**Kick-off: flow injection analyzer with sample changer**

Our customer supplies equipment to water laboratories. These test for volatile pollutants such as phenol and cyanide, and a technician still feeds samples by hand. They want a bench instrument that works through a batch alone. We expect to sell 150 a year.

**The method.** A sample is distilled at 145 °C, cooled, mixed with reagents, warmed to 60 °C and read by its colour. This takes the sample and six carrier or reagent streams, each of up to 1 ml/min. Liquid paths work at up to 1 bar. Laboratories stock 1.6 mm line and 1/4-28 flat-bottom fittings, so we use those. The instrument must be ready 15 minutes after switch-on.

**Samples.** At least 35 tubes of 13 × 100 mm and two standards bottles, 28 mm across and up to 100 mm tall: 0.8 kg in all. The batch is loaded and removed in one go. Whatever draws the sample, with its line, weighs up to 30 g. Going from one tube through a rinse to the next may take 10 s, without soaking time. Half a litre of rinse water must be at hand.

**Place.** The bench is 900 mm deep. We get 320 mm of width, and 500 mm of height when closed, not counting bottles and the lines to them. Mass: 25 kg at most. Supply: 230 V, 400 W.

**Safety and care.** IEC 61010-1 applies. The tip that enters the tubes must give way to a hand at 5 N, and whatever carries it may press with no more than 30 N. A leak inside must be caught, and must stop pumping and heating. Users replace the liquid-carrying parts that pumping wears out, without tools.

**Cost.** €5,000 a unit ex works, with all tooling spread over five years.

Processes and suppliers are open.

The designer's answer:

### What sets the size

Thirteen-millimetre tubes need holes of 14 mm. Two rings hold 27 and 14 of them, beside two 30 mm holes for standards, in a rack 176 mm across. A rinse tank 86 mm wide stands beside it with 6 mm between. That row is 268 mm wide, so the body becomes 270.

| Choice | Taken | Rejected, and why |
|---|---|---|
| Sampler | in front of the analyzer | beside it: 270 + 176 = 446 mm, against 320 |
| Reaching the tubes | turning rack, swinging arm, one lift | a three-way gantry packs tubes closer, but needs two more linear guides above open tubes |
| Lift | toothed belt, 40 mm a turn | a 2 mm screw needs 3,000 rpm for 100 mm/s, and could press with 2π × 0.098 N m / 2 mm × 0.3 = 92 N |
| Chemistry panel, 334 mm long | on a 37° slope | upright above the pump it reaches 158 + 334 = 492 mm before it has a cover; flat, leaks stay under the fittings |
| Covers | two mouldings | folded sheet has seams where liquid runs |

From front to rear come sampler, pump, slope and electrics. A bulkhead parts the heaters from the main board and supply.

### A needle that gives way

The needle hangs by a collar in an O-ring gland and should slip up at about 1 N. The lift's driver is limited to 0.7 A, about 0.098 N m, which on a 6.4 mm pulley radius stalls at 15 N.

The lift block runs on an 8 mm rod. The arm's post slides through a bronze sleeve, which turns it by two flats. One head plate holds both guides, bored in one set-up. A long spring of about 0.048 N/mm gives 2.6 N raised (54 mm compressed) and 7.6 N lowered (159 mm), against about 4.1 N of weight. Without current, the motor's detent and friction must hold the difference of about 1.5 N when the arm is raised, which has to be tested; from below, the arm can only rise.

The lowered arm stays 25 mm above the tank, the room that ISO 13854 gives a finger; a post 17 mm shorter would leave 8 mm, where a finger can be caught. A latching stop button on the front cuts the drives. So does the run button, but the shut hood hides it.

| Axis | Needed | Motor and belt give |
|---|---|---|
| Rack | under 0.1 N m: 2.2 kg at 60 mm, to 60°/s in 0.1 s | 0.26 × ½ × 4 = 0.52 N m; rated 0.5 |
| Swing | about 0.02 N m | 0.26 × ½ × 3 = 0.39 N m; rated 0.38, but 0.17 stalled once set to 0.4 A |
| Lift | about 5 N: spring less weight, and acceleration | 0.098 N m / 6.4 mm = 15 N stalled; rated 12 |
| Pump | 0.6 N m, if rolling costs a fifth of the squeeze | 1.2 × ½ × 2.5 = 1.5 N m; rated 1.2 |

A hand leaning on the rack's rim with 30 N bends the 10 mm spindle end by 30 × 88 = 2,640 N mm, about 30 MPa. The two bearings, 16 mm apart, see 165 N each, which is little for a 6001.

### Eight tubes, one closing force

One rotor squeezes all tubes at once; seven syringes would need seven drives, and pauses to refill. Seven channels feed the method; the eighth draws gas from the debubbler. A 0.9 mm bore moves at most 0.636 mm² × 145 mm × 60 rpm = 5.5 ml/min, so 1 ml/min leaves speed for flushing.

Eight separately adjusted pressers cost more and can be set wrongly. One platen hooks in at the rear, and two latches press a sprung bar onto its nose with 33 N a side. By levers that is 66 × 69.5 / 34 = 135 N on the tubes, 17 N each. At a gap of 1.4 mm, their 1.7 mm of wall is squeezed by 18%; the platen floats on them, so whether it settles there has to be tested. To change tubes, the user turns up both latches and draws the platen out.

### Keeping 145 °C away from plastic

Each heater is an aluminium core with a cartridge, of 150 W for 145 °C and of 100 W for 60 °C, and 2 m of line around it. Without losses, heating 0.28 kg by 125 K takes 0.28 × 900 × 125 / 150 = 210 s, and by 40 K 0.28 × 900 × 40 / 100 = 101 s. The cores stand on 40 mm ceramic spacers in silicone foam, with cut-outs at 180 and 80 °C.

The vapour crosses a PTFE membrane between glass-filled PTFE blocks. Both streams then pass a metre of line on a condenser core, which leads their heat into the base plate, before they meet the acrylic manifold. Hot lines pass the ABS slope in a silicone bush.

### Leaks go one way

Kerbs lead spills into a tray under the rotor. Tray, flow cell pocket and heater sump drain into one well in the base plate. The leak sensor's tip stands 2 mm above the well's floor: 569 mm² × 2 mm = 1.1 ml. It stops the pump and drops the heater relay. A cock right behind the drain elbow shuts the well, with less than 1 ml of room before it; a hose stoppered only at its end could take up about 9 ml before the sensor trips. Valve, controllers and photometer sit on foam gaskets, squeezed by 35% against stops.

### What 150 a year pays for

If both moulds cost €80,000, 750 units carry €107 each. That buys a seamless case and hood. No other made piece gets a mould.

| Pieces | Material | Process |
|---|---|---|
| Case, hood | ABS V0 | moulded with 0.6° draft, painted; the case is also drilled |
| Base plate | aluminium 6061-T6 | milled; pockets underneath save over 2 kg |
| Brackets, rear panel | aluminium sheet, some steel | laser, most of them bent |
| Pillars | aluminium 6061-T6 | sawn from one 9.5 mm bar size |
| Housings, hubs, cores | aluminium 6061-T6 | turned |
| Spindle, pump shaft, rollers | stainless 303 | turned, ground |
| Arm's post | stainless 420 | turned, hardened, ground |
| Rack | acetal | laser, turned |
| Manifold, tees, tank | acrylic | laser, milled |

Motors, belts, bearings, valve, optics, controllers and supply are bought. Rack, swing and lift share one motor type.

### Wires, building and service

All motors stand on the frame, so only the sample line flexes. The leads of rack, lift, swing and pump run along the left wall and through a grommet to the main board. Each heater, the inlet, supply, rear panel and valve has its own earth stud.

Feet and most pillars go on the base first, then the probe drive in three bench-built units, the rack drive and the pump in one each, then heaters and electrics. The case comes down over them with its valve, photometer, controllers and buttons fitted; the controllers' wires and the valve's earth lead join by one plug, and the other leads plug into the main board. The stop button's lead is threaded through the grommet first, and drawn in from behind as the case comes down. Pump tubes, manifold, rack, lines and hood follow. The rear panel comes off from outside for service.

### Check against the brief

| Target | Verdict |
|---|---|
| 320 × 900 × 500 mm | met: 286 wide over the drain elbow, 820 deep from stop button to drain hose, 432 high |
| 25 kg | met by estimate, 18 kg; to be weighed |
| 230 V, 400 W | to be tested: heaters 250 W, controllers 10 W and 24 V supply about 80 W make 340 W, which leaves 60 W for the heaters' tolerance. Two 150 W cartridges would make 390 W, and their tolerance could use up the rest |
| 35 tubes, two bottles, 0.8 kg | met: 41 and two; the rack lifts off by its knob, and the 0.8 kg is part of the 2.2 kg that its drive turns |
| 30 g on the arm | met: 0.3 N of the lift's 15 N at 0.7 A |
| 10 s to the next tube | met: 5.2 s at rated speeds, plus accelerations |
| 0.5 l of rinse water | met: 78 × 70 × 116 mm = 0.63 l |
| Seven streams, 1 ml/min | met by swept volume; the flow against pressure is to be tested |
| Standard line and fittings | met: 1.6 mm line and 1/4-28 flat-bottom ports; only waste and drains have wider hoses |
| 145 and 60 °C, ready in 15 min | to be tested, with the cooling before the acrylic |
| 1 bar | to be tested, above all at the debubbler's bonded cover |
| Tip gives way at 5 N | to be tested; about 1 N expected from below, while a push from the side bends the needle |
| Carrier presses 30 N at most | to be tested: stalled at 0.7 A, with weight and spring, the lift gives about 17 N down and 19 N up, but a moving arm adds a blow. At 1.1 A, which the belt would still bear, 26 N down and 28 N up would leave only 2 N for that blow. The stalled swing gives 0.63 N m / 112 mm = 6 N at the needle, but over 30 N within 21 mm of its axis. Its driver must therefore be set to 0.4 A instead of 1.5 A: 0.17 N m / 30 N = 5.6 mm, which lies inside the post's radius of 6 mm |
| Leak caught, pump and heat stopped | to be tested |
| Worn pumping parts without tools | met: the tubes come out by hand once the platen is off |
| IEC 61010-1 | to be tested |
| €5,000 | not costed; served by only two moulds, one platen and shared motors and bar. Parts, labour and tooling have to be added up before release |

Weak spots, still open:

- No axis has an encoder, so a lost step shows only at homing, and in the pump not at all. Results must be held back until the axes have homed without loss, and the pump's rotor needs a sensor, which isn't in the model yet.
- When stalled, the rack, swing and pump motors exceed their belts' working pull: 33 N against 26, and in the pump 111 N against 81. The drivers of rack and pump must be set to 1 A instead of 1.5 A, which gives 22 and 74 N, and the swing's to 0.4 A, which gives 9 N.

- The raised hood reaches about 670 mm. The brief limits only the closed height, so the customer must be asked whether that room is free.

To do next:

1. Before release: measure the blow of the moving arm.
2. Before release: time the leak sensor with a slow leak.
3. Before release: measure the power drawn at 230 V.

design.py (build123d, millimetres) builds the pieces and their assembly, and ends with product, the parts list, where each made piece names the folder of its shop programs. Its other words: bodies: what moves as one, the first standing still; joins: how the copies of a body hold; joints: a tree, each at 0 in the pose drawn; holds_by: the pair that keeps a setting, or hand, or load; stops: copies that meet at the end of a range; loops: pins that close a linkage; couples: gears, screws, belts and cables; springs: their two ends; cables: drawn only; order: each copy with the way it comes from, and how far; show: about six seconds of the product at work; bends: pressed aside as the other moves; carries: the load of its use; yearly: how many are made in a year; spec: the ratings, loads, sizes and flows of such a product; drives: what moves each axis; tools: tool points with their payload. Part 1 of 7:

FILE: design.py
import contextlib
import functools
import math

from build123d import *


# ================================================================ sizes
# Case and hood
HALF_W, DEPTH, TOP_Z = 135, 770, 432
WALL, EDGE_R, CROWN_R = 4, 2, 14
DRAFT = 0.6  # all upright faces of case and hood lean in
LEAN = math.tan(math.radians(DRAFT))
BASE_Z0, BASE_Z, NOSE_R = 5, 17, 55
DECK_Z, DECK_Y, NOTCH_X, NOTCH_Z = 112, 184, 16, 49
TOWER_X, TOWER_Y0, TOWER_Y1, TOWER_Z = -45, 81, 254, 233
BAY_Y, BAY_Z = 225, 158
SHOULDER_X, SHOULDER_Y0, SHOULDER_Y1, SHOULDER_Z = 80, 331, 464, 247
SLOPE_ANGLE, FASCIA_Y = 37, 650
PAD_X, PAD_Y, PAD_W, PAD_L, PAD_H = -89, 34, 60, 34, 6
COLLAR_D, COLLAR_H = 52, 5  # spill collar under the platter
REAR_OPENING_W, REAR_OPENING_Z = 208, 231
KERB_X, KERB_Y, KERB_L, KERB_T, KERB_H, DRIP_LIP_T = 54, 47.5, 24, 2.5, 4, 1.8  # from the pump's middle: they lead spills into its tray
GASKET_T, GASKET_GAP, GASKET_STOP = 2, 1.3, 6  # closed-cell foam under all that pierces the slope, squeezed by 35% against stops
HOOD_Y0, HOOD_Y1, HOOD_Z0, HOOD_NOSE_R, HOOD_WALL, HOOD_GAP = 207, 638, SHOULDER_Z, 24, 3, 2
HOOD_ARC_Y, HOOD_ARC_R, HOOD_TOP = 610, 640, 432
HOOD_OPEN, HOOD_MOST = 18.5, 50
WINDOW_W, WINDOW_Y0, WINDOW_Y1, WINDOW_R = 176, 248, 505, 8
PANE_T, PANE_LAP, PANE_GLUE = 2, 8, 0.1
HOOD_HINGE_X, HOOD_HINGE_UP = 38, 31.5  # friction hinges on the fascia
STRIP_W, STRIP_Y0, STRIP_Y1, STRIP_T = 124, -9, 39, 7.94  # behind the fascia
FRAME_T, FRAME_BAR, FRAME_ARM, FRAME_SCREW_X, FRAME_SCREW_YS = 6.35, (-33, -7.5), 16, 118, (-95, -18)  # y from the hinges' pins
WEB_T, WEB_PITCH = 2.4, 8  # inside the hood
TONGUE_W, TONGUE_L, TONGUE_HOLE, TONGUE_HOLE_UP, STOP_COVER = 18, 40, 30, 21, (32, 46, 26)  # the hood's stop
WASTE_NOTCH_S, WASTE_CLIP_X, WASTE_HOSE_D = 120, 104, 5  # the waste hose crosses the slope in a clip, and leaves by a notch in the hood
BUTTON_X, LAMP_XS, FASCIA_ROW = -104, (68, 84, 100), 21
STOP_BUTTON_AT, STOP_BUTTON_D, STOP_BUTTON_H = (-40, 43), 30, 16  # on the deck's front, where the hood can't hide it

# Base plate and inner frame
UNDER_Z, RIM, RIB_YS, SEAT_DEPTH, SUPPLY_SPOT = 10, 10, (215, 475), 1.5, 0.5
FEET = [(-105, 45), (75, 70), (-105, 720), (105, 720)]
VENTS = [(x, y) for x in range(-60, 101, 20) for y in (352, 530)]  # the front row cools the heaters' room and takes the sump's overflow
SHEET, BEND_R, THIN = 1.52, 1.6, 0.91
LINER_SCREWS = [(6, y) for y in (25, 91, 160)]
BULKHEAD_Y, BULKHEAD_W, BULKHEAD_Z, FOOT_FLANGE = 505, 250, 212, 22
BULKHEAD_SCREWS = [(x, BULKHEAD_Y - 14) for x in (-70, 25, 110)]
LOOM_X, LOOM_Z, LOOM_HOLE, MAINS_X, MAINS_Z = -102, 60, 35, 105, 45
REAR_W, REAR_H, HATCH_W, HATCH_Y0, HATCH_Y1 = 232, 225, 186, 25, 194  # rear frame and its window
LID_W, LID_Y0, LID_Y1, LID_SCREWS = 198, 6, 211, [(x, y) for x in (-80, 80) for y in (16, 202)]  # rear panel
REAR_FEET = [(x, DEPTH - 19) for x in (-95, 0, 95)]
REAR_SCREWS = [(x, y) for x in (-110, 110) for y in (30, 170)]
INLET_AT, FAN_AT, SERIAL_AT, EARTH_AT = (-65, 75), (45, 130), (65, 45), (-20, 45)
SERIAL_SCREWS, MAINS_HOLE = (-12.5, 12.5), 20
SUPPLY_AT, RELAYS_AT = (0, 610), [(-50, 700), (35, 700)]
EARTH_STUDS = [(108, 680, 180), (108, 660, -90), (-30, 386, 0), (18, 386, 0), (82, 733, 180), (-86, 645, 180)]  # x, y, heading of the lug: inlet, supply, both heaters, rear panel and valve
DISTRIBUTOR_AT, HEATER_RELAY_AT, CASE_SOCKET_AT = (108, 718), (-106, 600), (-106, 685)
SUMP_AT, SUMP_W, SUMP_L, SUMP_DEPTH, SUMP_ISLAND = (17, 437), 190, 86, 3, 12  # catches what the heaters' coils leak
WELL_AT, WELL_L, WELL_W, WELL_DEPTH, WELL_WALL = (99, 390), 50, 12, 8.5, 4  # every leak inside the case ends here, and is let out at the right edge
HOLDER_W, HOLDER_Y0, HOLDER_Y1, HOLDER_PITCH, HOLDER_SCREWS = 52, -20, 7, 17, [(-9, -15), (11, -15)]  # about the well
LEAK_SENSOR_L, LEAK_SENSOR_GAP, HOSE_D, HOSE_X, HOSE_Z, HOSE_HOLE = 14, 2, 7, WELL_AT[0] + HOLDER_PITCH, 198, 11
DRAIN_D, DRAIN_PITCH, DRAIN_THREAD, DRAIN_BORE, DRAIN_Z = 8, 1, 6, 4.2, 11  # M8 x 1 ports of the drain hoses
LOOM_CLIP_YS = (385, 430)
MOTOR_D, SIGNAL_D, MAINS_D = 3.5, 2.5, 2.2  # cables
BOARD_W, BOARD_H, BOARD_T, BOARD_X, BOARD_Z, BOARD_STAND = 180, 110, 1.6, 5, 140, 8
BOARD_HOLES = [(x, y) for x in (-85, 0, 85) for y in (-50, 50)]
SOCKET_H, SOCKET_ROW = 7, 41  # JST sockets in two rows (VH for supply, run button and stop button, PH for fan and serial link, else XH): x of each
LOW_SOCKETS = {"supply": -73, "pump motor": -55, "rack motor": -38, "lift motor": -21, "swing motor": 14, "leak": 29.5, "rack home": 43, "lift home": 56.5, "swing home": 70}
TOP_SOCKETS = {"lamps": -72, "photometer": -53, "fan": -30, "serial": -15, "heater relay": 8, "valve home": 25, "valve motor": 45, "stop button": 58, "run button": 70}

# Rack
RACK_X, RACK_Y, RACK_D, DISC_T = 47, 91, 176, 5
PLATTER_Z0, PLATTER_Z, PLATTER_RIM_Z, LOWER_DISC_Z, UPPER_DISC_Z = 114, 126, 131, 149, 211
TUBE_HOLE, OUTER_RING_R, OUTER_HOLES, INNER_RING_R, INNER_PLACES = 14, 77, 27, 55, 18
VIAL_HOLE, VIAL_R, VIAL_ANGLES = 30, 53, (230, 270)
RACK_POST_D, RACK_POST_R, RACK_POST_ANGLE = 11, 66, 90
COLUMN_D, COLUMN_NECK, KNOB_D, KNOB_NECK, KNOB_H = 60, 34, 46, 38, 21
FLOOR_D = 166
KEY_R, KEY_DEPTH, KEY_NOTCH, INDEX_MARK = 81, 7, 3.3, 2  # the rack's key and its mark, behind the rear post
# Rack drive
PLATE_T, RACK_PLATE_Z, PILLAR_D = 6, 78, 9.525  # 3/8 inch bar
RACK_PILLARS = [(x, RACK_Y + y) for x in (-73, -8) for y in (-23, 23)]
HUB_Z, HUB_BORE, HUB_FLANGE_D, HUB_SPIGOT, HUB_SCREW_R, HUB_PIN_R = 106, 10, 40, 16, 15, 12.5
HOUSING_D, HOUSING_FLANGE_D, HOUSING_FLANGE_T, HOUSING_SCREW_R, HOUSING_PILOT, HOUSING_LIP = 38, 50, 4, 22, 2, 2
RACK_BEARING, SWING_BEARING, SMALL_BEARING = (12, 28, 8, 17.1), (20, 32, 7, 23.8), (8, 22, 7, 12.5)  # 6001, 6804, 608: bore, outside, width, inner ring
COLUMN_BORE_L, HUB_SCREW_Z, HUB_FLANGE_T, HUB_D = 72, 4, 6, 22
RACK_GAP, SWING_GAP, FLAG_UP, FLAG_R, FLAG_ANGLE, SENSOR_R, FLAT = 8, 6, 3.8, 29, 24, 35.5, 0.6
FLAG_T, FLAG_H, RACK_FLAG_HUB, SWING_FLAG_HUB = 1.5, 5, 22, 30  # vane, and the hub that its set screw locks

# Probe arm
POST_X, POST_Y, POST_D, POST_FLATS, POST_PLAY = -86, 138, 12, 10, 0.06
ARM_Z, ARM_W, ARM_H, ARM_BACK, ARM_REACH, ARM_TIP, ARM_ANGLE = 368, 14, 13, 14, 112, 8, -99  # lowered, it leaves a finger 25 mm above the tank
PROBE_D, PROBE_Z0, PROBE_Z1, STROKE, SWING_RANGE = 1.6, 242, 408, 105, (-6, 99)
ARM_GROOVE_W, ARM_GROOVE_H = 4, 2
PROBE_BORE, PROBE_GLAND, PROBE_RING = 1.7, (3.3, 1.3), (1.5, 1)  # the probe slips up through an O-ring at about 1 N
WIPER_D, WIPER_SEAT, WIPER_BORE, WIPER_BARB = 22, 16, 12.8, 0.3
WIPER_FINGERS, WIPER_SLIT = 6, 4.8  # under its flange
# Probe drive
HEAD_Z, UPRIGHT_Y, UPRIGHT_T, UPRIGHT_X0, UPRIGHT_X1, UPRIGHT_STEP = 200, 168, 8, -118, -54, 8
UPRIGHT_FEET, UPRIGHT_HEADS = (-75, -61), (-111, -61)
LIFT_MOTOR_X, LIFT_MOTOR_Z, LIFT_BELT_Y, LIFT_SENSOR_Z = -103, 39, 163, 168
BLOCK_Z, BLOCK_H, ROD_X, ROD_Y, ROD_D = 154, 24, -63, 157, 8
ROD_PILOT, LIFT_STOP_AT = 4.5, (-66, 142)  # the rod's top floats in the head plate
CUP_D, CUP_H, CUP_SEAT, CUP_FLOOR = 18, 5, 5.5, 1.2  # the spring's upper seat lies up in the block's bore, under the ball bush
SPRING_SEAT_Z = BASE_Z - 3.5  # its lower seat, a pocket in the base plate, in whose floor the rod stands
LIFT_SPRING = dict(wire=0.7, outer=11.8, active_coils=37.5, free_length=200, fitted_length=BLOCK_Z + CUP_SEAT - SPRING_SEAT_Z)  # 2.6 N raised, 7.6 N lowered, against 3.7 to 4.1 N of arm and carriage
SPRING_SEAT_D = LIFT_SPRING["outer"] + 0.6
LIFT_FLAG_SCREWS, CLAMP_Y, CLAMP_Z, CLAMP_SCREWS, CLAMP_T = [(-13, -11), (9, 15)], 156, 11, (-5, 5), 5
SPIGOT_D, SPIGOT_L, ARM_SCREW_Z, SLEEVE_RELIEF, SWITCH_SCREWS = 8, 8, 4.5, 18, (-9, 9)
SLEEVE_TOP, SLEEVE_FLATS, MOTOR_SINK, COLLAR_W = 226, 17, 3.8, 8
STOP_PIN_R, STOP_PIN_ANGLES, VANE_W, PLUNGER_PRESSED = 27.5, (66, 207), 12, 0.4  # the pins stand one degree beyond the swing's range

# Toothed belts: teeth of the motor's pulley, of the other and of the belt, and their form
GT2 = dict(name="GT2", pitch=2, width=6, back=0.38, land=0.25, tooth=0.7, pulley=16)  # carries 26 N
HTD3 = dict(name="HTD 3M", pitch=3, width=9, back=0.8, land=0.38, tooth=1.15, pulley=19.7)  # carries 81 N
RACK_BELT, SWING_BELT, LIFT_BELT, PUMP_BELT = (20, 80, 140, GT2), (20, 60, 116, GT2), (20, 20, 168, GT2), (16, 40, 100, HTD3)
PULLEY_HUB_L = 7
NEMA17 = dict(side=42.3, length=34, pitch=31, pilot=22, boss=2, shaft=5, reach=24, front=8, rear=9)
NEMA23 = dict(side=56.4, length=56, pitch=47.14, pilot=38.1, boss=1.6, shaft=6.35, reach=21, front=5, rear=14)
BELT_SLOT = 4  # travel of a motor in its slots

# Pump
PUMP_X, PUMP_Y, PUMP_Z, PUMP_SPAN, CHEEK_T, CHEEK_L, CHEEK_TOP = 41, 280, 156, 94, 8, 86, 19.2
CHANNELS, CHANNEL_PITCH, TUBE_D, TUBE_RUN, TUBE_WRAP, TUBE_BEND, TUBE_END, UNION_L = 8, 8, 2.6, 7, 35, 8, 48, 7
COMB_Y, COMB_T, COMB_Z0, COMB_Z1, COMB_SCREW_ZS = 34.5, 15, -12, 13, (-7, 1)  # 4 off the rollers, which keeps fingers out
TUBE_STOP_D, TUBE_STOP_L, STOP_POCKET = 5.5, 3, 5.8
PLATEN_T, PLATEN_FRONT, PLATEN_NECK, PLATEN_PIVOT_Y, PLATEN_MOST = 14, -42, 22, 34, 98
PLATEN_Z, PLATEN_SIDE, NOSE_W, NOSE_Y, PIN_IN = 20, 0.3, 71, -20, 9  # it floats on the tubes; its nose lies between the latches
HOOK_W, HOOK_L, HOOK_ANGLE, PLATEN_TILT = 4.2, 9, 30, 30  # open slots in the cheeks' rear ears, which the tilted platen is drawn out of
LATCH_Y, LATCH_Z, LATCH_T, LATCH_HUB, LATCH_L, LATCH_ARM, LATCH_PLAY = -34, 22, 7, 7, 50, 6, 0.2
LATCH_PAST, LATCH_OPEN, LATCH_PIVOT, BAR_SCREW = 1.5, 90, (4, 5), (4, 10)  # shut, the pin lies past centre; shoulder screws M3, diameter and length
BAR_W, BAR_T, BAR_GAP, BAR_LIFT, BAR_SPRING_X, BAR_SCREW_X, BAR_RECESS = 12, 8, 1.5, 2, 26, 14, 1  # the sprung bar on the platen's nose
PLATEN_SPRING = dict(wire=1.1, outer=8, active_coils=7, free_length=20, fitted_length=14)  # 33 N latched, 22 N captive
GUARD_W, GUARD_L, GUARD_H, GUARD_SCREW = 31, 92, 23, (24, 36)
GUARD_RECESS_X, GUARD_RECESS = 14, (12, 14, 1.2)
# Pump rotor and tray
ROLLERS, ROLLER_D, ROLLER_R, ROLLER_L, JOURNAL_D = 8, 10, 18, 65.6, 4
TUBE_BORE, SQUEEZE_GAP = 0.9, 1.4  # the tube's two walls, 1.7 together, are squeezed by 18%
ROTOR_HUB_T, ROTOR_HUB_L, ROTOR_SPACE, MOTOR_POCKET = 6, 12.8, 68, 3
JOURNAL_PLAY, BUSH_SEAT, HUB_SEAT, SHAFT_BAR = 0.04, 6, 8.02, 12.7  # the bushes are sold oversize for a seat of 6 H7
TRAY_Z0, TRAY_H, TRAY_Y0, TRAY_Y1, TRAY_SCREW_Y = -46, 16, -49, 56, 25
TRAY_RIM, BASIN_DEPTH, GUTTER_W, GUTTER_DEPTH, TRAY_DRAIN_Y = 1.5, 4, 14, 11, 46

# Manifold, on the slope: x across, s up the slope
MANIFOLD_X0, MANIFOLD_X1, MANIFOLD_S0, MANIFOLD_S1, MANIFOLD_T = -40, 76, -112, 222, 8
MANIFOLD_SCREWS = [(x, s) for x in (MANIFOLD_X0 + 6, MANIFOLD_X1 - 6) for s in (MANIFOLD_S0 + 6, 55, MANIFOLD_S1 - 6)]
PORT_D, PORT_PITCH, PORT_CORE, PORT_THREAD, PORT_DEPTH, FITTING_H, LINE_D = 6.35, 25.4 / 28, 5.5, 6.5, 8, 11, 1.6  # 1/4-28 flat-bottom port
PASSAGE_D, PASSAGE_L, RISER_IN = 1.2, 13, 12  # narrower than the line, which butts on the floor; a cross hole meets it RISER_IN from the face
TEE_L, TEE_FRONT, TEE_BACK, TEE_H, TEE_SCREW = 26, 13, 9, 11, 5
TEES = [(-14, 5, 90), (52, 5, -90), (17, 75, -90), (52, 105, 90), (-12, 125, -90)]  # x, s, turn
BOBBINS, BOBBIN_D, BOBBIN_WAIST, BOBBIN_H, BOBBIN_RIM, BOBBIN_SINK = [(48, 190), (-6, 190)], 42, 30, 16, 2, 3
DEBUBBLER_X, DEBUBBLER_S, DEBUBBLER_W, DEBUBBLER_T, DEBUBBLER_H, DEBUBBLER_PORT, DEBUBBLER_SINK = 14, -92, 62, 16, 72, 19, 2
DEBUBBLER_OUT_Z, COVER_T, COVER_H = 32, 3, 58
U_W, U_END, U_DEPTH, U_R, U_Z, TRAP_W, TRAP_DEPTH, TRAP_ZS, TRAP_IN_Z = 2, 3.6, 0.8, 15, 40, 7, 2.5, (49, 60), 56  # the channel and its gas trap hold 0.5 ml
PANEL_X, PANEL_W, PANEL_S0, PANEL_S1, PANEL_T, PANEL_OPENING, CONTROLLER_SS = -93, 68, 90, 226, 5, 50.5, (129, 183)
PANEL_SCREW_X, INSERT_L = 29, 5
PANEL_SCREWS = [(PANEL_X + side * PANEL_SCREW_X, s) for side in (-1, 1) for s in (PANEL_S0 + 5, PANEL_S1 - 5)]
PANEL_STAYS = [(PANEL_X + side * PANEL_SCREW_X, sum(CONTROLLER_SS) / 2) for side in (-1, 1)]  # screws from behind, which keep the long edges down
WASTE_AT, WASTE_L, WASTE_W, WASTE_H, WASTE_SCREWS, WASTE_SINK = (22, 141), 40, 22, 20, [(-11, -6), (11, -6)], 9  # joins the three waste lines to the hose
WASTE_BORE, WASTE_BORE_Y, WASTE_BORE_Z, WASTE_PORT_XS = 3, 5, 6, (-10, 0, 10)
VALVE_AT, VALVE_FLANGE, VALVE_PITCH, VALVE_BODY, VALVE_PORT_R, VALVE_TOP = (-92, 54), 52, 42, 42, 10, 32
VALVE_DEPTH, VALVE_EARTH_Y = 76, 13
LINE_HOLE_AT, LINE_HOLE_D, LINE_BUSH_BORE = (-53, 30), 14, 9
SEPARATOR_X, SEPARATOR_Y, SEPARATOR_W, SEPARATOR_L, SEPARATOR_H = -100, 402, 46, 120, 76
SEPARATOR_BACK, SEPARATOR_JAW, CELL_BLOCK_H, SEPARATOR_PORT_Y, MEMBRANE_T = 10, 12, 17, 48, 0.2
BACKING_T, PRESSURE_T, SEPARATOR_SCREW_YS, SEPARATOR_FOOT_Y = 7.94, 6.35, (-41, 0, 41), 35
SEPARATOR_PINS, PIN_STANDS = [(-8, -55), (-8, 55)], 2
CLAMP_SCREW_L, CLAMP_THREAD_L, CLAMP_RELIEF_D, CLAMP_HEAD_D, CLAMP_HEAD_H = 24, 21, 4.5, 14, 15
CLAMP_SOCKET, CLAMP_SOCKET_L, CLAMP_PILOT = 5.1, 5, 5.2  # for a 5 mm key
GUIDE_HOLES, GUIDE_SCREWS, CLIP_HOLES = (-9, 9), (-20, 0), (-7.2, -4, 4, 7.2)
GUIDE_AT, GUIDE_SIZE, CLIP_AT, CLIP_SIZE = (347, 214), (24, 56, 10), (121, 77), (20, 12, 9)
TANK_X, TANK_Y, TANK_W, TANK_L, TANK_H, TANK_T, TANK_FLOOR = -90, 41, 86, 78, 126, 4, 10
SINKERS, SINKER_D, SINKER_L = [(350, 500, 25, 110), (272, 443, 30, 50), (365, 395, 5, 80), (160, 360, 60, 35)], 10, 20  # x, y, heading, straight line behind it
SINKER_BORE, SINKER_GRIP, SINKER_GRIP_L = 1.7, 1.5, 2  # the bore guides the line into a land that grips it

OPTICS_X, FILTER_S, CELL_S, OPTICS_SCREW_S, OPTICS_SCREW_X = 102, 91, 163, 80, 15.5
BEZEL_W, BEZEL_L, BEZEL_T, BEZEL_SCREW = 38, 22, 8, (14, 6)
CELL_W, CELL_PLAY, CELL_POCKET, CELL_DRAIN_DOWN, CELL_DRAIN_UP = 12.5, 0.3, 18, 6, 2  # the drain lies in the pocket's lowest corner
OPTICS_W, OPTICS_S0, OPTICS_S1, OPTICS_H, BEAM_DEPTH, SPLITTER_S = 40, 66, 186, 30, 16, 126
FILTER_SLOT, FILTER_DEPTH, SPLITTER_DEPTH, CELL_DEPTH, CELL_H, BEAM_D = (16, 8), 23, BEAM_DEPTH + 5, BEAM_DEPTH + 8.5, 40, 5.1
DIODE_SEAT, DIODE_SEAT_L, BEAM_WINDOW, BEAM_WINDOW_S = 8.3, 5, (8, 2), 152  # a bonded window shuts the beam's way downhill of the cell
FILTER_HOLE, FILTER_RING, FILTER_GROOVE_D, FILTER_GROOVE_W, FILTER_GROOVE_DOWN = 16.5, (14, 1.5), 14.1, 2, 2.2  # its O-ring is squeezed by 20%
DETECTOR_W, DETECTOR_L, DETECTOR_STAND, SHIELD_STAND = 40, 90, 8, 15
DETECTOR_HOLES = [(x, y) for x in (-15, 15) for y in (-40, 40)]
DETECTOR_SOCKETS = {"sample": (-5, 39), "reference": (5, 39), "lamp": (7, -39), "bus": (-4, -39)}

# Heaters
HEATERS, CORE_Z, CORE_D, CORE_WAIST, CORE_H, CORE_END, JACKET_D = [(5, 430), (75, 430)], 57, 44, 39, 84, 10, 62
CORE_FOOT_Y, CARTRIDGE_DEPTH, PT100_X, CORE_SCREW_Z, CORE_EARTH_Y = 16, 62, 12, 78, -14
BOOT_D, BOOT_Z0, BOOT_Z1 = 18, 5, 27
CONDENSER_AT, CONDENSER_D, CONDENSER_WAIST, CONDENSER_RIM, CONDENSER_COIL = (-50, 450), 36, 30, 5, 24  # two coils of 1 m

COARSE = {2.5: 0.45, 3: 0.5, 4: 0.7, 5: 0.8, 6: 1}
WASHER_T, DOWEL_SEATS = 0.8, {3: 2.97, 4: 3.97}
SEAT_PLAY, JOURNAL_GRIP, SLIP = 0.02, 0.006, 0.02  # bearings sit on k5 journals, and with retaining compound in H7 bores; a pulley slips onto its shaft
SINK = {3: 6.8, 4: 9.1}  # countersinks for ISO 10642
CLEAR = {3: 3.4, 4: 4.5, 5: 5.5, 6: 6.6}
CUT, UP, DOWN = Mode.SUBTRACT, (Align.CENTER, Align.CENTER, Align.MIN), (Align.CENTER, Align.CENTER, Align.MAX)
FLIP, TO_RIGHT, TO_LEFT, TO_FRONT, TO_REAR = Rot(180, 0, 0), Rot(0, 90, 0), Rot(0, -90, 0), Rot(90, 0, 0), Rot(-90, 0, 0)  # where a local z points


# ================================================================ catalogue sizes of bought units
# Power supply
SUPPLY_L = 159  # length
SUPPLY_W = 97  # width
SUPPLY_H = 30  # height
SUPPLY_HOLES = [[-58.5, -38.5], [-58.5, 38.5], [58.5, -38.5], [58.5, 38.5]]  # threaded holes in the base, x and y
SUPPLY_THREAD = 3  # their thread
SUPPLY_SCREW_IN = 2  # how deep a screw may enter the base
SUPPLY_ENDS = 7  # screw terminals
SUPPLY_PITCH = 9.5  # terminals, centre to centre
SUPPLY_STEP = 17  # length of the terminals' end
SUPPLY_VENTS = [16, 10]  # ventilation holes along and across
SUPPLY_VENT_X = -8.5  # middle of the ventilation holes

# Mains inlet
INLET_W = 50  # overall width
INLET_H = 51.5  # overall height
INLET_CORE = 31  # width of the flange without its screw lugs
INLET_T = 3  # flange thickness
INLET_CUT_W = 27.5  # cut-out width
INLET_CUT_H = 47.5  # cut-out height
INLET_CUT_R = 2  # largest corner radius of the cut-out
INLET_SCREWS = [-20, 20]  # screws from the middle, along x
INLET_SCREW = 3.4  # screw hole, countersunk for M3
INLET_PINS_Y = -13.5  # middle of the inlet from the middle of the cut-out
INLET_FUSE_Y = 0.3  # middle of the fuse drawer
INLET_SWITCH_Y = 14  # middle of the switch
INLET_TILT = 9  # the rocker's tilt to either side
INLET_BEHIND = 24  # depth of the body behind the panel's outside
INLET_TAB = 4.8  # tab width, 0.8 thick
INLET_TAB_L = 8  # tab length

# Fan
FAN_S = 60  # side of the square frame
FAN_T = 25  # depth of the frame
FAN_P = 50  # pitch of the four screw holes
FAN_HOLE = 4.3  # screw hole
FAN_FL = 4  # thickness of each of the two flanges
FAN_BORE = 57  # air duct's inner diameter
FAN_HUB = 31  # rotor hub's diameter
FAN_BLADES = 7  # blades
FAN_ARMS = 3  # struts that hold the motor
FAN_ARM = 3  # depth of the struts
FAN_WIRE = 1.2  # lead's outer diameter

# Temperature controller
CONTROLLER_W = 48  # width of the front
CONTROLLER_H = 48  # height of the front
CONTROLLER_FRONT = 11  # how far the front stands over the panel
CONTROLLER_BODY_W = 44.4  # width of the body
CONTROLLER_BODY_H = 44.4  # height of the body
CONTROLLER_DEPTH = 84  # body behind the panel's front, without the terminals
CONTROLLER_ROWS = 6  # screw terminals in a column, of two
CONTROLLER_PITCH = 6.2  # terminal to terminal
CONTROLLER_COVER = 1.5  # thickness of the terminal cover
CONTROLLER_POST = 12  # length of its post for a cable tie

# Solid state relay
RELAY_L = 60  # length
RELAY_W = 45  # width
RELAY_H = 23  # height
RELAY_BASE = 3  # metal base's thickness
RELAY_PITCH = 47.6  # between the two mounting holes
RELAY_HOLE = 4.5  # mounting hole, and slot at the other end
RELAY_TY = 12.7  # terminals, from the middle line
RELAY_M1 = 4  # mains terminal screws, M
RELAY_M2 = 3  # control terminal screws, M

# Units that are screwed down by two flanges: width, length, height, and from the middle to each screw
DISTRIBUTOR = (28, 26, 22, 18.5)
HEATER_RELAY = (27, 32, 28, 21)
CASE_SOCKET = (24, 36, 24, 23)
FLANGE_T = 3  # thickness of their flanges
CLAMPS = {"live": [(x, y) for x in (-10, -4) for y in (7, 0, -7)], "neutral": [(x, y) for x in (10, 4) for y in (7, 0, -7)]}  # the distribution block's, one a wire
RELAY_TABS = [(7, 10), (-7, 10), (7, -10), (-7, -10)]  # the heater relay's: contact, then coil
CASE_PLUG = (20, 32, 26, 10)  # width, length, height, and how deep it enters the socket
CASE_POLES = [(x, row) for row in (0, 1) for x in (8.25, 2.75, -2.75, -8.25)] + [(-8.25, 2)]  # live, neutral, two pairs for the relays, two Pt100 cables, earth

# Run button
BUTTON_BARREL = 19  # barrel thread, major diameter
BUTTON_HEAD = 22  # head diameter
BUTTON_HEAD_H = 2  # head height
BUTTON_CAP = 14.5  # button diameter
BUTTON_RAISE = 0.3  # how far the button stands above the head
BUTTON_TRAVEL = 2.5  # button travel
BUTTON_THREAD_L = 16  # threaded length behind the panel's front
BUTTON_DEPTH = 30  # depth behind the panel's front, without the tabs
BUTTON_TABS = [[-4.75, 0], [0, 0], [4.75, 0]]  # tabs' places, x and y
BUTTON_TAB_L = 7  # tab length
BUTTON_NUT = 22  # nut across flats
BUTTON_PANEL = 2  # panel thickness for which the nut is drawn

# Thermal cut-out
CUTOUT_CAP = 16.2  # cap's brim
CUTOUT_CAP_H = 4.5  # top of the cap's collar
CUTOUT_BODY = 15  # body diameter
CUTOUT_BODY_H = 13  # top of the body
CUTOUT_TOP = 22  # top of the tabs
CUTOUT_TAB = 6.3  # tab width
CUTOUT_TAB_T = 0.8  # tab thickness
CUTOUT_PITCH = 24  # between the screws
CUTOUT_HOLE = 3.4  # screw hole
CUTOUT_LONG = 32  # length over the bracket

# Cartridge heater
CARTRIDGE_D = 8  # rod diameter, made 0.02 to 0.06 under
CARTRIDGE_L = 60  # rod length
CARTRIDGE_WIRE = 2  # lead diameter over its silicone

# Rubber foot
FOOT_D = 20  # diameter at the product
FOOT_D2 = 17  # diameter at the floor
FOOT_H = 10  # height
FOOT_HOLE = 4.3  # hole for the screw
FOOT_SINK = 9  # recess for the screw's head
FOOT_SEAT = 2.8  # from the product to the face under the screw's head
FOOT_WASHER = 10.6  # washer's outside diameter

# Torque hinge
HINGE_L = 50  # length along the pin
HINGE_W = 50  # width, open flat
HINGE_T = 6  # leaf thickness
HINGE_K = 13  # barrel diameter
HINGE_PIN = 6  # pin diameter
HINGE_SPLIT = 31  # length of the fixed leaf's barrel
HINGE_PX = 30  # screw pitch across the pin
HINGE_PY = 30  # screw pitch along the pin
HINGE_HOLE = 5.3  # screw hole
HINGE_SINK = 11.2  # countersink diameter

# Ball plunger
PLUNGER_D = 4  # thread, M
PLUNGER_L = 9  # body length, without the nose
PLUNGER_NOSE = 2.5  # ball diameter
PLUNGER_S = 0.8  # stroke; the nose stands out as far
PLUNGER_SLOT = 0.6  # screwdriver slot's width
PLUNGER_DEEP = 0.7  # depth of the slot

# Shoulder screw M3
SHOULDER_HEAD = 7  # head diameter
SHOULDER_HEAD_H = 3  # head height
SHOULDER_THREAD_L = 7  # from the shoulder's seat to the tip
SHOULDER_NECK = (2.2, 1.5)  # diameter and length of the undercut

# Hose nipple and elbow with clamp nut
NIPPLE_THREAD_L = 5  # thread length
NIPPLE_L = 14  # length over the seat
NIPPLE_HOSE_IN = 6  # how far the hose goes in
ELBOW_H = 10  # from the seat to the hose's axis
ELBOW_L = 20  # from the thread's axis to the nut's end
COCK_L = 26  # length of the cock behind the elbow

# Linear ball bush LM8S
SLIDER_SHAFT = 8  # shaft diameter (h6, hardened)
SLIDER_D = 15  # outer diameter
SLIDER_L = 17  # length
SLIDER_SPAN = 11.5  # over the retaining ring grooves
SLIDER_RING = 1.1  # groove width
SLIDER_ROOT = 14.3  # groove diameter

# P-clip
P_CLIP_D = 12  # diameter of the bundle that it holds
P_CLIP_W = 10  # width of the band
P_CLIP_T = 1.2  # thickness of the band
P_CLIP_LEGS = 2.6  # height over both legs
P_CLIP_SCREW = 8  # from the bundle to the screw
P_CLIP_END = 13  # from the bundle to the legs' end

# Ring terminal
LUG_HOLE = 4.3  # hole in the ring
LUG_B = 8  # ring's outer diameter
LUG_T = 0.75  # ring thickness
LUG_F = 7  # from the stud's axis to the sleeve
LUG_H = 10  # sleeve length
LUG_BARREL = 3.3  # barrel's outer diameter; its bore is BARREL - 2 T
LUG_BARREL_L = 4.8  # barrel length
LUG_SLEEVE = 4.3  # sleeve diameter before crimping


# ================================================================ places that follow from the sizes
def polar(radius, angle):
    return radius * math.cos(math.radians(angle)), radius * math.sin(math.radians(angle))


def square(pitch):
    return [(x * pitch / 2, y * pitch / 2) for x in (-1, 1) for y in (-1, 1)]


def slope_z(y, below=0):
    return SHOULDER_Z + (y - SHOULDER_Y1) * math.tan(math.radians(SLOPE_ANGLE)) - below / math.cos(math.radians(SLOPE_ANGLE))


def slope_y(z, below=0):
    return SHOULDER_Y1 + (z - slope_z(SHOULDER_Y1, below)) / math.tan(math.radians(SLOPE_ANGLE))


def pitch_radius(teeth, form):
    return teeth * form["pitch"] / (2 * math.pi)


def belt_plane(form):
    """From the end of a pulley's hub to the middle of its belt."""
    return (PULLEY_HUB_L + form["pulley"]) / 2


def belt_span(small, large, teeth, form):
    """The distance between the pulleys of an endless belt."""
    step, span = pitch_radius(large, form) - pitch_radius(small, form), teeth * form["pitch"] / 2
    for _ in range(20):
        slant = math.asin(step / span)
        span = ((teeth - (small + large) / 2) * form["pitch"] / 2 - step * slant) / math.cos(slant)
    return span


SLOPE = Location((0, SHOULDER_Y1, SHOULDER_Z), (SLOPE_ANGLE, 0, 0))  # x across, y up the slope, z square to it
FASCIA = Location((0, FASCIA_Y, slope_z(FASCIA_Y)), (90 - DRAFT, 0, 0))  # on the upright faces z points outward and y up
BAY_WALL = Location((0, BAY_Y, BASE_Z), (90 - DRAFT, 0, 0))
STOP_BUTTON = Location((0, 0, BASE_Z), (90 - DRAFT, 0, 0)) * Pos(*STOP_BUTTON_AT)
REAR = Pos(0, DEPTH - WALL, BASE_Z) * Rot(0, 0, 180) * Rot(90 - DRAFT, 0, 0)
SHOULDER_WALL = Pos(TOWER_X, 0, BASE_Z) * Rot(0, 0, 90) * Rot(90 - DRAFT, 0, 0)
GUIDE = SHOULDER_WALL * Pos(GUIDE_AT[0], GUIDE_AT[1] - BASE_Z)
CLIP = BAY_WALL * Pos(CLIP_AT[0], CLIP_AT[1] - BASE_Z)
HOOD_PIVOT = (FASCIA * Pos(0, HOOD_HINGE_UP, HINGE_K / 2)).position
RACK_MOTOR_X = RACK_X - belt_span(*RACK_BELT)
SWING_MOTOR_Y = POST_Y + belt_span(*SWING_BELT)
IDLER_Z = LIFT_MOTOR_Z + belt_span(*LIFT_BELT)
PUMP_MOTOR_Z = -belt_span(*PUMP_BELT)  # below the rotor
CLAMP_X = LIFT_MOTOR_X + pitch_radius(LIFT_BELT[0], GT2) + GT2["back"]  # the back of the belt's right run
ROD_L = HEAD_Z + ROD_PILOT - SPRING_SEAT_Z + SEAT_DEPTH
AXES_APART = math.hypot(RACK_X - POST_X, RACK_Y - POST_Y)
SAMPLE_SWING = math.degrees(math.atan2(RACK_Y - POST_Y, RACK_X - POST_X) - math.acos((ARM_REACH**2 + AXES_APART**2 - OUTER_RING_R**2) / (2 * ARM_REACH * AXES_APART))) - ARM_ANGLE  # over the outer ring
SAMPLE_AT = Vector(POST_X - RACK_X, POST_Y - RACK_Y) + Vector(polar(ARM_REACH, ARM_ANGLE + SAMPLE_SWING))
RACK_STEP = 360 / OUTER_HOLES
FIRST_TUBE = (math.degrees(math.atan2(SAMPLE_AT.Y, SAMPLE_AT.X)) - RACK_POST_ANGLE - RACK_STEP / 2) % RACK_STEP  # the turn that brings a tube under the probe
PLATEN_R = ROLLER_R + ROLLER_D / 2 + SQUEEZE_GAP
PLATEN_PIVOT_Z = PLATEN_Z + PLATEN_T / 2
PLATEN_LEAST = -math.degrees((PLATEN_Z - CHEEK_TOP) / (PLATEN_PIVOT_Y - NOSE_Y))  # it meets the cheeks at a gap of 0.9 mm
BAR_Y, BAR_Z = LATCH_Y - LATCH_PAST, PLATEN_Z + PLATEN_T + BAR_GAP
SPRING_Z = BAR_Z + BAR_RECESS - PLATEN_SPRING["fitted_length"]  # the floor of the springs' pockets
CHANNEL_XS = [(k - (CHANNELS - 1) / 2) * CHANNEL_PITCH for k in range(CHANNELS)]
GUARDS = [Location((PUMP_X + side * (PUMP_SPAN / 2 + CHEEK_T + 0.5), PUMP_Y, BAY_Z), (0, 0, 90 - 90 * side)) for side in (1, -1)]
BAY_PILLARS = [tuple((at * Pos(GUARD_SCREW[0], y * GUARD_SCREW[1])).position)[:2] for at in GUARDS for y in (-1, 1)]
CHEEK_FEET = [(PUMP_X + x * (PUMP_SPAN + CHEEK_T) / 2, PUMP_Y + y * (CHEEK_L / 2 - 6)) for x in (-1, 1) for y in (-1, 1)]
HOUSING_SCREWS = [polar(HOUSING_SCREW_R, angle) for angle in (30, 150, 270)]
HUB_SCREWS = [polar(HUB_SCREW_R, angle) for angle in (60, 180, 300)]
RACK_POSTS = [polar(RACK_POST_R, RACK_POST_ANGLE + 120 * k) for k in range(3)]
SEPARATOR = Pos(SEPARATOR_X, SEPARATOR_Y, SHOULDER_Z)


# ================================================================ features
def block(x0, x1, y0, y1, z0, z1, mode=Mode.ADD):
    with Locations(((x0 + x1) / 2, (y0 + y1) / 2, (z0 + z1) / 2)):
        Box(abs(x1 - x0), abs(y1 - y0), abs(z1 - z0), mode=mode)


def rod(d, z0, z1, mode=Mode.ADD):
    with Locations((0, 0, (z0 + z1) / 2)):
        Cylinder(d / 2, abs(z1 - z0), mode=mode)


def half_section(*corners):
    """The sketch that a round piece is revolved from. A corner is (diameter, z) or (diameter, z, chamfer)."""
    spots, points = [Vector(c[0] / 2, c[1]) for c in corners], []
    for k, (corner, spot) in enumerate(zip(corners, spots)):
        points += [spot + (spots[(k + side) % len(spots)] - spot).normalized() * corner[2] for side in (-1, 1)] if len(corner) > 2 else [spot]
    with BuildSketch(Plane.XZ) as sketch:
        Polygon(*[(p.X, p.Y) for p in points], align=None)
    return sketch.sketch


def folded(plane, thickness, *line):
    """The edge view of a bent sheet: one of its faces follows the line, and the metal lies to the left of it."""
    near = [Vector(p) for p in line]
    lefts = [(b - a).normalized().rotate(Axis.Z, 90) for a, b in zip(near, near[1:])]
    far = [p + (a + b) * (thickness / (1 + a.dot(b))) for p, a, b in zip(near, lefts[:1] + lefts, lefts + lefts[-1:])]
    with BuildSketch(plane) as sketch:
        Polygon(*[(p.X, p.Y) for p in near + far[::-1]], align=None)
        for k in range(1, len(line) - 1):
            inner, outer = (far[k], near[k]) if lefts[k - 1].cross(lefts[k]).Z > 0 else (near[k], far[k])
            fillet(sketch.vertices().sort_by_distance(inner)[0], BEND_R)
            fillet(sketch.vertices().sort_by_distance(outer)[0], BEND_R + thickness)
    return sketch.sketch


def bored(*steps):
    """The room of a hole that goes down from z = 0, from its (diameter, depth) corners."""
    with BuildPart() as room:
        revolve(half_section((0, 0), *[(d, -depth) for d, depth in steps]), Axis.Z)
    return room.part


def drilled(d, depth):
    return bored((d, 0), (d, depth), (0, depth + 0.3 * d))


def tapped(d, depth):
    core, run_out = d - COARSE[d], depth + 2.5 * COARSE[d]
    return bored((d, 0), (d, depth), (core, depth), (core, run_out), (0, run_out + 0.3 * core))


def through(d, depth):
    return bored((d, 0), (d, depth), (0, depth))


def seat(d, depth):
    """A flat-bottomed bore with a lead-in."""
    return bored((d + 1, 0), (d, 0.5), (d, depth), (0, depth))


def counterbored(size, head_depth, depth):
    head = {3: 6, 4: 8}[size]
    return bored((head, 0), (head, head_depth), (CLEAR[size], head_depth), (CLEAR[size], depth), (0, depth))


def countersunk(size, depth):
    head = SINK[size]
    return bored((head, 0), (CLEAR[size], (head - CLEAR[size]) / 2), (CLEAR[size], depth), (0, depth))


def port(passage=PASSAGE_D, depth=PASSAGE_L):
    """A 1/4-28 flat-bottom port with its passage."""
    return bored((PORT_D, 0), (PORT_D, PORT_THREAD), (PORT_CORE, PORT_THREAD), (PORT_CORE, PORT_DEPTH), (passage, PORT_DEPTH), (passage, depth), (0, depth + 0.3 * passage))


def drain_port(depth):
    """An M8 x 1 port with its passage."""
    core = DRAIN_D - DRAIN_PITCH
    return bored((DRAIN_D, 0), (DRAIN_D, DRAIN_THREAD), (core, DRAIN_THREAD), (core, DRAIN_THREAD + 2), (DRAIN_BORE, DRAIN_THREAD + 2 + 0.3 * (core - DRAIN_BORE)), (DRAIN_BORE, depth), (0, depth + 0.3 * DRAIN_BORE))


def cut(room, *places):
    with Locations(*places):
        add(room, mode=CUT)


def at_height(z, spots, turn=Location()):
    return [Pos(x, y, z) * turn for x, y in spots]


def ring(outside, bore, length, edge=0.3):
    with BuildPart() as part:
        revolve(half_section((bore, 0, edge), (outside, 0, edge), (outside, length, edge), (bore, length, edge)), Axis.Z)
    return part.part


# ================================================================ case, hood and frame
def deck_body(w):
    """w is how far inside the skin a body lies: 0 for the outside, WALL for the room."""
    with BuildPart() as deck:
        with BuildSketch(Plane.XY.offset(BASE_Z)) as plan:
            Polygon((w - HALF_W, w), (HALF_W - w, w), (HALF_W - w, DECK_Y - w), (NOTCH_X - w, DECK_Y - w), (NOTCH_X - w, BAY_Y + 20), (w - HALF_W, BAY_Y + 20), align=None)
            fillet(plan.vertices().group_by(Axis.X)[-1], NOSE_R - w)
            if not w:
                fillet(plan.vertices().group_by(Axis.X)[0].sort_by(Axis.Y)[0], 2 * EDGE_R)
        extrude(amount=DECK_Z - w - BASE_Z, taper=DRAFT)
        if not w:
            fillet([e for e in deck.edges().group_by(Axis.Z)[-1] if e.center().Y < BAY_Y + 10], EDGE_R)
        with BuildSketch(Plane.XY.offset(DECK_Z - w)):
            with Locations((PAD_X, PAD_Y)):
                RectangleRounded(PAD_W - 2 * w, PAD_L - 2 * w, 6 - w)
        extrude(amount=PAD_H, taper=3)
    return deck.part


def tower_body(w):
    with BuildPart() as tower:
        with BuildSketch(Plane.XY.offset(BASE_Z)):
            Polygon((w - HALF_W, TOWER_Y0 + w), (TOWER_X - w, TOWER_Y0 + w), (TOWER_X - w, TOWER_Y1 - w), (w - HALF_W, TOWER_Y1 - w), align=None)
        extrude(amount=TOWER_Z - w - BASE_Z, taper=DRAFT)
        if not w:
            fillet([e for e in tower.edges() if e.center().Z > BASE_Z + 1], EDGE_R)
    return tower.part

def main_body(w):
    """Pump bay, shoulders, slope and rear."""
    bay, shoulder, sky = BAY_Z - w, SHOULDER_Z - w, TOP_Z + 10
    fascia_y = FASCIA_Y + w + (slope_z(FASCIA_Y + w, w) - slope_z(FASCIA_Y)) * LEAN
    fascia_z = slope_z(fascia_y, w)
    with BuildPart() as channel:
        with BuildSketch(Plane.YZ):
            Polygon((BAY_Y, bay), (slope_y(bay, w), bay), (slope_y(sky, w), sky), (BAY_Y, sky), align=None)
        extrude(amount=HALF_W, both=True)
        with BuildSketch(Plane.XZ):
            left, right = TOWER_X - w - (bay - BASE_Z) * LEAN, SHOULDER_X + w
            Polygon((left, bay), (right, bay), (right + 100 * LEAN, bay + 100), (left - 100 * LEAN, bay + 100), align=None)
        extrude(amount=-DEPTH, mode=Mode.INTERSECT)
    with BuildPart() as body:
        with BuildSketch(Plane.XY.offset(BASE_Z)):
            Polygon((w - HALF_W, BAY_Y + w), (HALF_W - w, BAY_Y + w), (HALF_W - w, DEPTH - w), (w - HALF_W, DEPTH - w), align=None)
        extrude(amount=TOP_Z - w - BASE_Z, taper=DRAFT)
        fillet([e for e in body.edges() if e.center().Z > BASE_Z + 1 and e.center().Y > SHOULDER_Y0], CROWN_R - w)
        with BuildSketch(Plane.YZ):
            Polygon((0, bay), (SHOULDER_Y0 + w, bay), (SHOULDER_Y0 + w + (shoulder - bay) * LEAN, shoulder), (slope_y(shoulder, w), shoulder), (fascia_y, fascia_z), (fascia_y + (sky - fascia_z) * LEAN, sky), (0, sky), align=None)
        extrude(amount=HALF_W + 1, both=True, mode=CUT)
        if not w:
            sides = [e for e in body.edges() if abs(e.center().X) > HALF_W - 5 and e.center().Z > BASE_Z + 1 and e.center().Y < FASCIA_Y + 1]
            fascia = [e for e in body.edges() if e.center().Z > TOP_Z - CROWN_R and e.center().Y < FASCIA_Y + 1 and e not in sides]
            brows = [e for e in body.edges().filter_by(Axis.X) if (round(e.center().Z), e.center().Y < BAY_Y + 5) == (BAY_Z, True) or (round(e.center().Z), e.center().Y < SHOULDER_Y0 + 5) == (SHOULDER_Z, True)]
            fillet(sides + fascia + brows, EDGE_R)
        add(channel.part, mode=CUT)
    return body.part


@functools.cache
def case_body(w):
    with BuildPart() as body:
        add([main_body(w), tower_body(w), deck_body(w)])
        if not w:
            with BuildSketch(Plane.XY.offset(DECK_Z)):
                with Locations((RACK_X, RACK_Y)):
                    Circle(COLLAR_D / 2)
            extrude(amount=COLLAR_H, taper=2)
            with BuildSketch(Plane.XY.offset(BAY_Z)):  # kerbs from the guards to the spillways
                with Locations((PUMP_X, PUMP_Y)), GridLocations(2 * KERB_X, 2 * KERB_Y, 2, 2):
                    SlotOverall(KERB_L, KERB_T)
            extrude(amount=KERB_H, taper=2)
    return body.part


def case_moulding():
    """The case as it leaves the mould, with the openings that the core forms."""
    with BuildPart() as case:
        add(case_body(0))
        add(case_body(WALL), mode=CUT)
        with BuildSketch(Plane.XZ):  # the gap under the deck
            Polygon((NOTCH_X - (NOTCH_Z - BASE_Z) * LEAN, BASE_Z), (HALF_W + 1, BASE_Z), (HALF_W + 1, NOTCH_Z), (NOTCH_X, NOTCH_Z), align=None)
        extrude(amount=-DECK_Y, mode=CUT)
        with BuildSketch(Plane.XY.offset(DECK_Z - WALL)):
            with Locations((RACK_X, RACK_Y)):
                Circle(COLLAR_D / 2 - 3.5)
        extrude(amount=WALL + COLLAR_H, taper=2, mode=CUT)
        with BuildSketch(Plane.XY.offset(BAY_Z - WALL)):  # for the pump and its pulley
            with Locations((PUMP_X, PUMP_Y)):
                RectangleRounded(PUMP_SPAN + 2 * CHEEK_T + 3, CHEEK_L + 4, 2)
        extrude(amount=WALL, taper=2, mode=CUT)
        with BuildSketch(Plane.XY.offset(BAY_Z - WALL)):
            with Locations((PUMP_X + PUMP_SPAN / 2 + CHEEK_T, PUMP_Y)):
                RectangleRounded(2 * HTD3["pulley"] + 6, 50, 2)
        extrude(amount=WALL, taper=2, mode=CUT)
        with BuildSketch(Plane.XY.offset(BAY_Z - WALL)):  # drip lips under both spillways, over the tray
            with Locations((PUMP_X, PUMP_Y)), GridLocations(0, CHEEK_L + 4.2 + DRIP_LIP_T, 1, 2):
                SlotOverall(2 * KERB_X - KERB_L + 4, DRIP_LIP_T)
        extrude(amount=KERB_H, dir=(0, 0, -1), taper=2)
        low, high = (SLOPE * Pos(0, PANEL_S0 + 13, 0)).position, (SLOPE * Pos(0, PANEL_S1 - 17, -WALL)).position
        with BuildSketch(Plane.XY.offset(low.Z - 10)):  # for the controllers
            with Locations((PANEL_X, (low.Y + high.Y) / 2)):
                RectangleRounded(PANEL_OPENING, high.Y - low.Y + 2, 2)
        extrude(amount=high.Z - low.Z + 20, taper=DRAFT, mode=CUT)
        with BuildSketch(Plane.XZ.offset(2 * WALL - DEPTH)) as opening:  # for the rear panel
            Polygon((-REAR_OPENING_W / 2, BASE_Z), (REAR_OPENING_W / 2, BASE_Z), (REAR_OPENING_W / 2 - 3, REAR_OPENING_Z), (3 - REAR_OPENING_W / 2, REAR_OPENING_Z), align=None)
            fillet(opening.vertices().group_by(Axis.Y)[-1], 8)
        extrude(amount=-3 * WALL, mode=CUT)
    return case.part


WASTE_CLIP = SLOPE * Pos(WASTE_CLIP_X, WASTE_NOTCH_S) * Rot(0, 0, -90)
WASTE_CLIP_SCREW = WASTE_CLIP * Pos(WASTE_HOSE_D / 2 + P_CLIP_SCREW, 0)
SLOPE_INSERTS = [SLOPE * Pos(spot) for spot in MANIFOLD_SCREWS] + [WASTE_CLIP_SCREW]
STOP_INSERTS = [SLOPE * Pos(spot) for spot in PANEL_SCREWS + [(VALVE_AT[0] + x, VALVE_AT[1] + s) for x, s in square(VALVE_PITCH)]]  # they stand proud, as the gaskets' stops
HINGE_SCREWS = [(side * HOOD_HINGE_X + x, HOOD_HINGE_UP - HINGE_PX / 2) for side in (-1, 1) for x in (-HINGE_PY / 2, HINGE_PY / 2)]
OPTICS_SCREWS = [(OPTICS_X + side * OPTICS_SCREW_X, OPTICS_SCREW_S) for side in (-1, 1)]
BEZEL_SCREWS = [(OPTICS_X + side * BEZEL_SCREW[0], CELL_S + side * BEZEL_SCREW[1]) for side in (-1, 1)]
CASE_HOLES = [  # drilled through the wall after moulding: diameter, places
    (4, SLOPE_INSERTS + STOP_INSERTS),
    (CLEAR[5], [FASCIA * Pos(spot) for spot in HINGE_SCREWS]),
    (TONGUE_HOLE, [FASCIA * Pos(0, TONGUE_HOLE_UP)]),
    (19.5, [FASCIA * Pos(BUTTON_X, FASCIA_ROW), STOP_BUTTON]),
    (2.9, [FASCIA * Pos(x, FASCIA_ROW) for x in LAMP_XS]),
    (WIPER_SEAT, [Pos(POST_X, POST_Y, TOWER_Z)]),
    (VALVE_BODY + 2, [SLOPE * Pos(VALVE_AT)]),
    (LINE_HOLE_D, [SLOPE * Pos(LINE_HOLE_AT)]),
    (CELL_POCKET + 1, [SLOPE * Pos(OPTICS_X, CELL_S)]),
    (FILTER_HOLE, [SLOPE * Pos(OPTICS_X, FILTER_S)]),
    (CLEAR[3], [SLOPE * Pos(spot) for spot in OPTICS_SCREWS + BEZEL_SCREWS + PANEL_STAYS] + [GUIDE * Pos(0, y) for y in GUIDE_SCREWS] + [CLIP]),
    (CLEAR[4], at_height(BAY_Z, BAY_PILLARS) + [REAR * Pos(x, y, WALL) for x, y in REAR_SCREWS] + [SEPARATOR * Pos(0, y * SEPARATOR_FOOT_Y) for y in (-1, 1)] + [Pos(PAD_X, PAD_Y, DECK_Z + PAD_H)]),
]


def make_case():
    with BuildPart() as case:
        add(case_moulding())
        for d, places in CASE_HOLES:
            cut(through(d, WALL + 1), *[place * Pos(0, 0, 0.5) for place in places])
        cut(countersunk(4, WALL), (PAD_X, PAD_Y, DECK_Z + PAD_H))
        cut(seat(FILTER_HOLE, WALL), SLOPE * Pos(OPTICS_X, FILTER_S))
    return case.part


def make_hinge_strip():
    """Bonded behind the fascia, it takes the hinges' screws; the hood frame's tongue lands on the sill of its window."""
    slant = math.radians(HOOD_MOST - DRAFT)
    sill = HOOD_HINGE_UP - (HINGE_K / 2 + WALL + STRIP_T) * math.tan(slant) - (HOOD_PIVOT.Z - FRAME_Z + FRAME_T) / math.cos(slant)
    with BuildPart() as strip:
        with BuildSketch():
            with Locations((0, (STRIP_Y0 + STRIP_Y1) / 2)):
                RectangleRounded(STRIP_W, STRIP_Y1 - STRIP_Y0, 3)
            with Locations((0, (sill + HOOD_HINGE_UP + 2) / 2)):
                RectangleRounded(TONGUE_W + 5, HOOD_HINGE_UP + 2 - sill, 1.5, mode=CUT)
            with Locations(*HINGE_SCREWS):
                Circle(5 / 2, mode=CUT)
        extrude(amount=STRIP_T)
    return strip.part


def make_stop_cover():
    """Shuts the hinge strip's window against fingers and splashes."""
    width, height, depth = STOP_COVER
    with BuildPart() as cover:
        with BuildSketch():
            RectangleRounded(width, height, 8)
        extrude(amount=-depth)
        with BuildSketch():
            RectangleRounded(width - 6, height - 6, 5)
        extrude(amount=2.5 - depth, mode=CUT)
    return cover.part


def crown(y, below=0):
    return y, HOOD_TOP - HOOD_ARC_R + math.sqrt((HOOD_ARC_R - below) ** 2 - (y - HOOD_ARC_Y) ** 2)


@functools.cache
def hood_body(w):
    """The hood, shut, filled down to its lowest edge."""
    half, rear = HALF_W - w - (HOOD_Z0 - BASE_Z) * LEAN, HOOD_Y1 + (HOOD_TOP - HOOD_Z0) * LEAN + 4 * w
    with BuildPart() as body:
        with BuildSketch(Plane.XY.offset(HOOD_Z0)):
            Polygon((-half, HOOD_Y0 + w), (half, HOOD_Y0 + w), (half, rear), (-half, rear), align=None)
        extrude(amount=HOOD_TOP - HOOD_Z0 + 5, taper=DRAFT)
        with BuildSketch(Plane.YZ):
            with BuildLine():
                ThreePointArc(crown(HOOD_Y0 - 5, w), crown(SHOULDER_Y1, w), crown(rear + 5, w))
                Polyline(crown(rear + 5, w), (rear + 5, 0), (HOOD_Y0 - 5, 0), crown(HOOD_Y0 - 5, w))
            make_face()
        extrude(amount=HALF_W, both=True, mode=Mode.INTERSECT)
        fillet([e for e in body.edges().filter_by(Axis.X) if e.center().Z > HOOD_Z0 + 1 and e.center().Y < SHOULDER_Y0], HOOD_NOSE_R - w)
        fillet([e for e in body.edges() if abs(e.center().X) > half - 5 and e.center().Z > HOOD_Z0 + 1 and e.center().Y < HOOD_Y1 - 5], CROWN_R - w)
    return body.part


FRAME_Z = HOOD_PIVOT.Z + HINGE_K / 2 - HINGE_T  # its top, on which the moving leaves lie
FRAME_SCREWS = [(side * FRAME_SCREW_X, y) for side in (-1, 1) for y in FRAME_SCREW_YS]
LEAF_SCREWS = [(x, -HINGE_PX / 2) for x, _ in HINGE_SCREWS]
HOOD_FRAME = Pos(0, HOOD_PIVOT.Y, FRAME_Z)
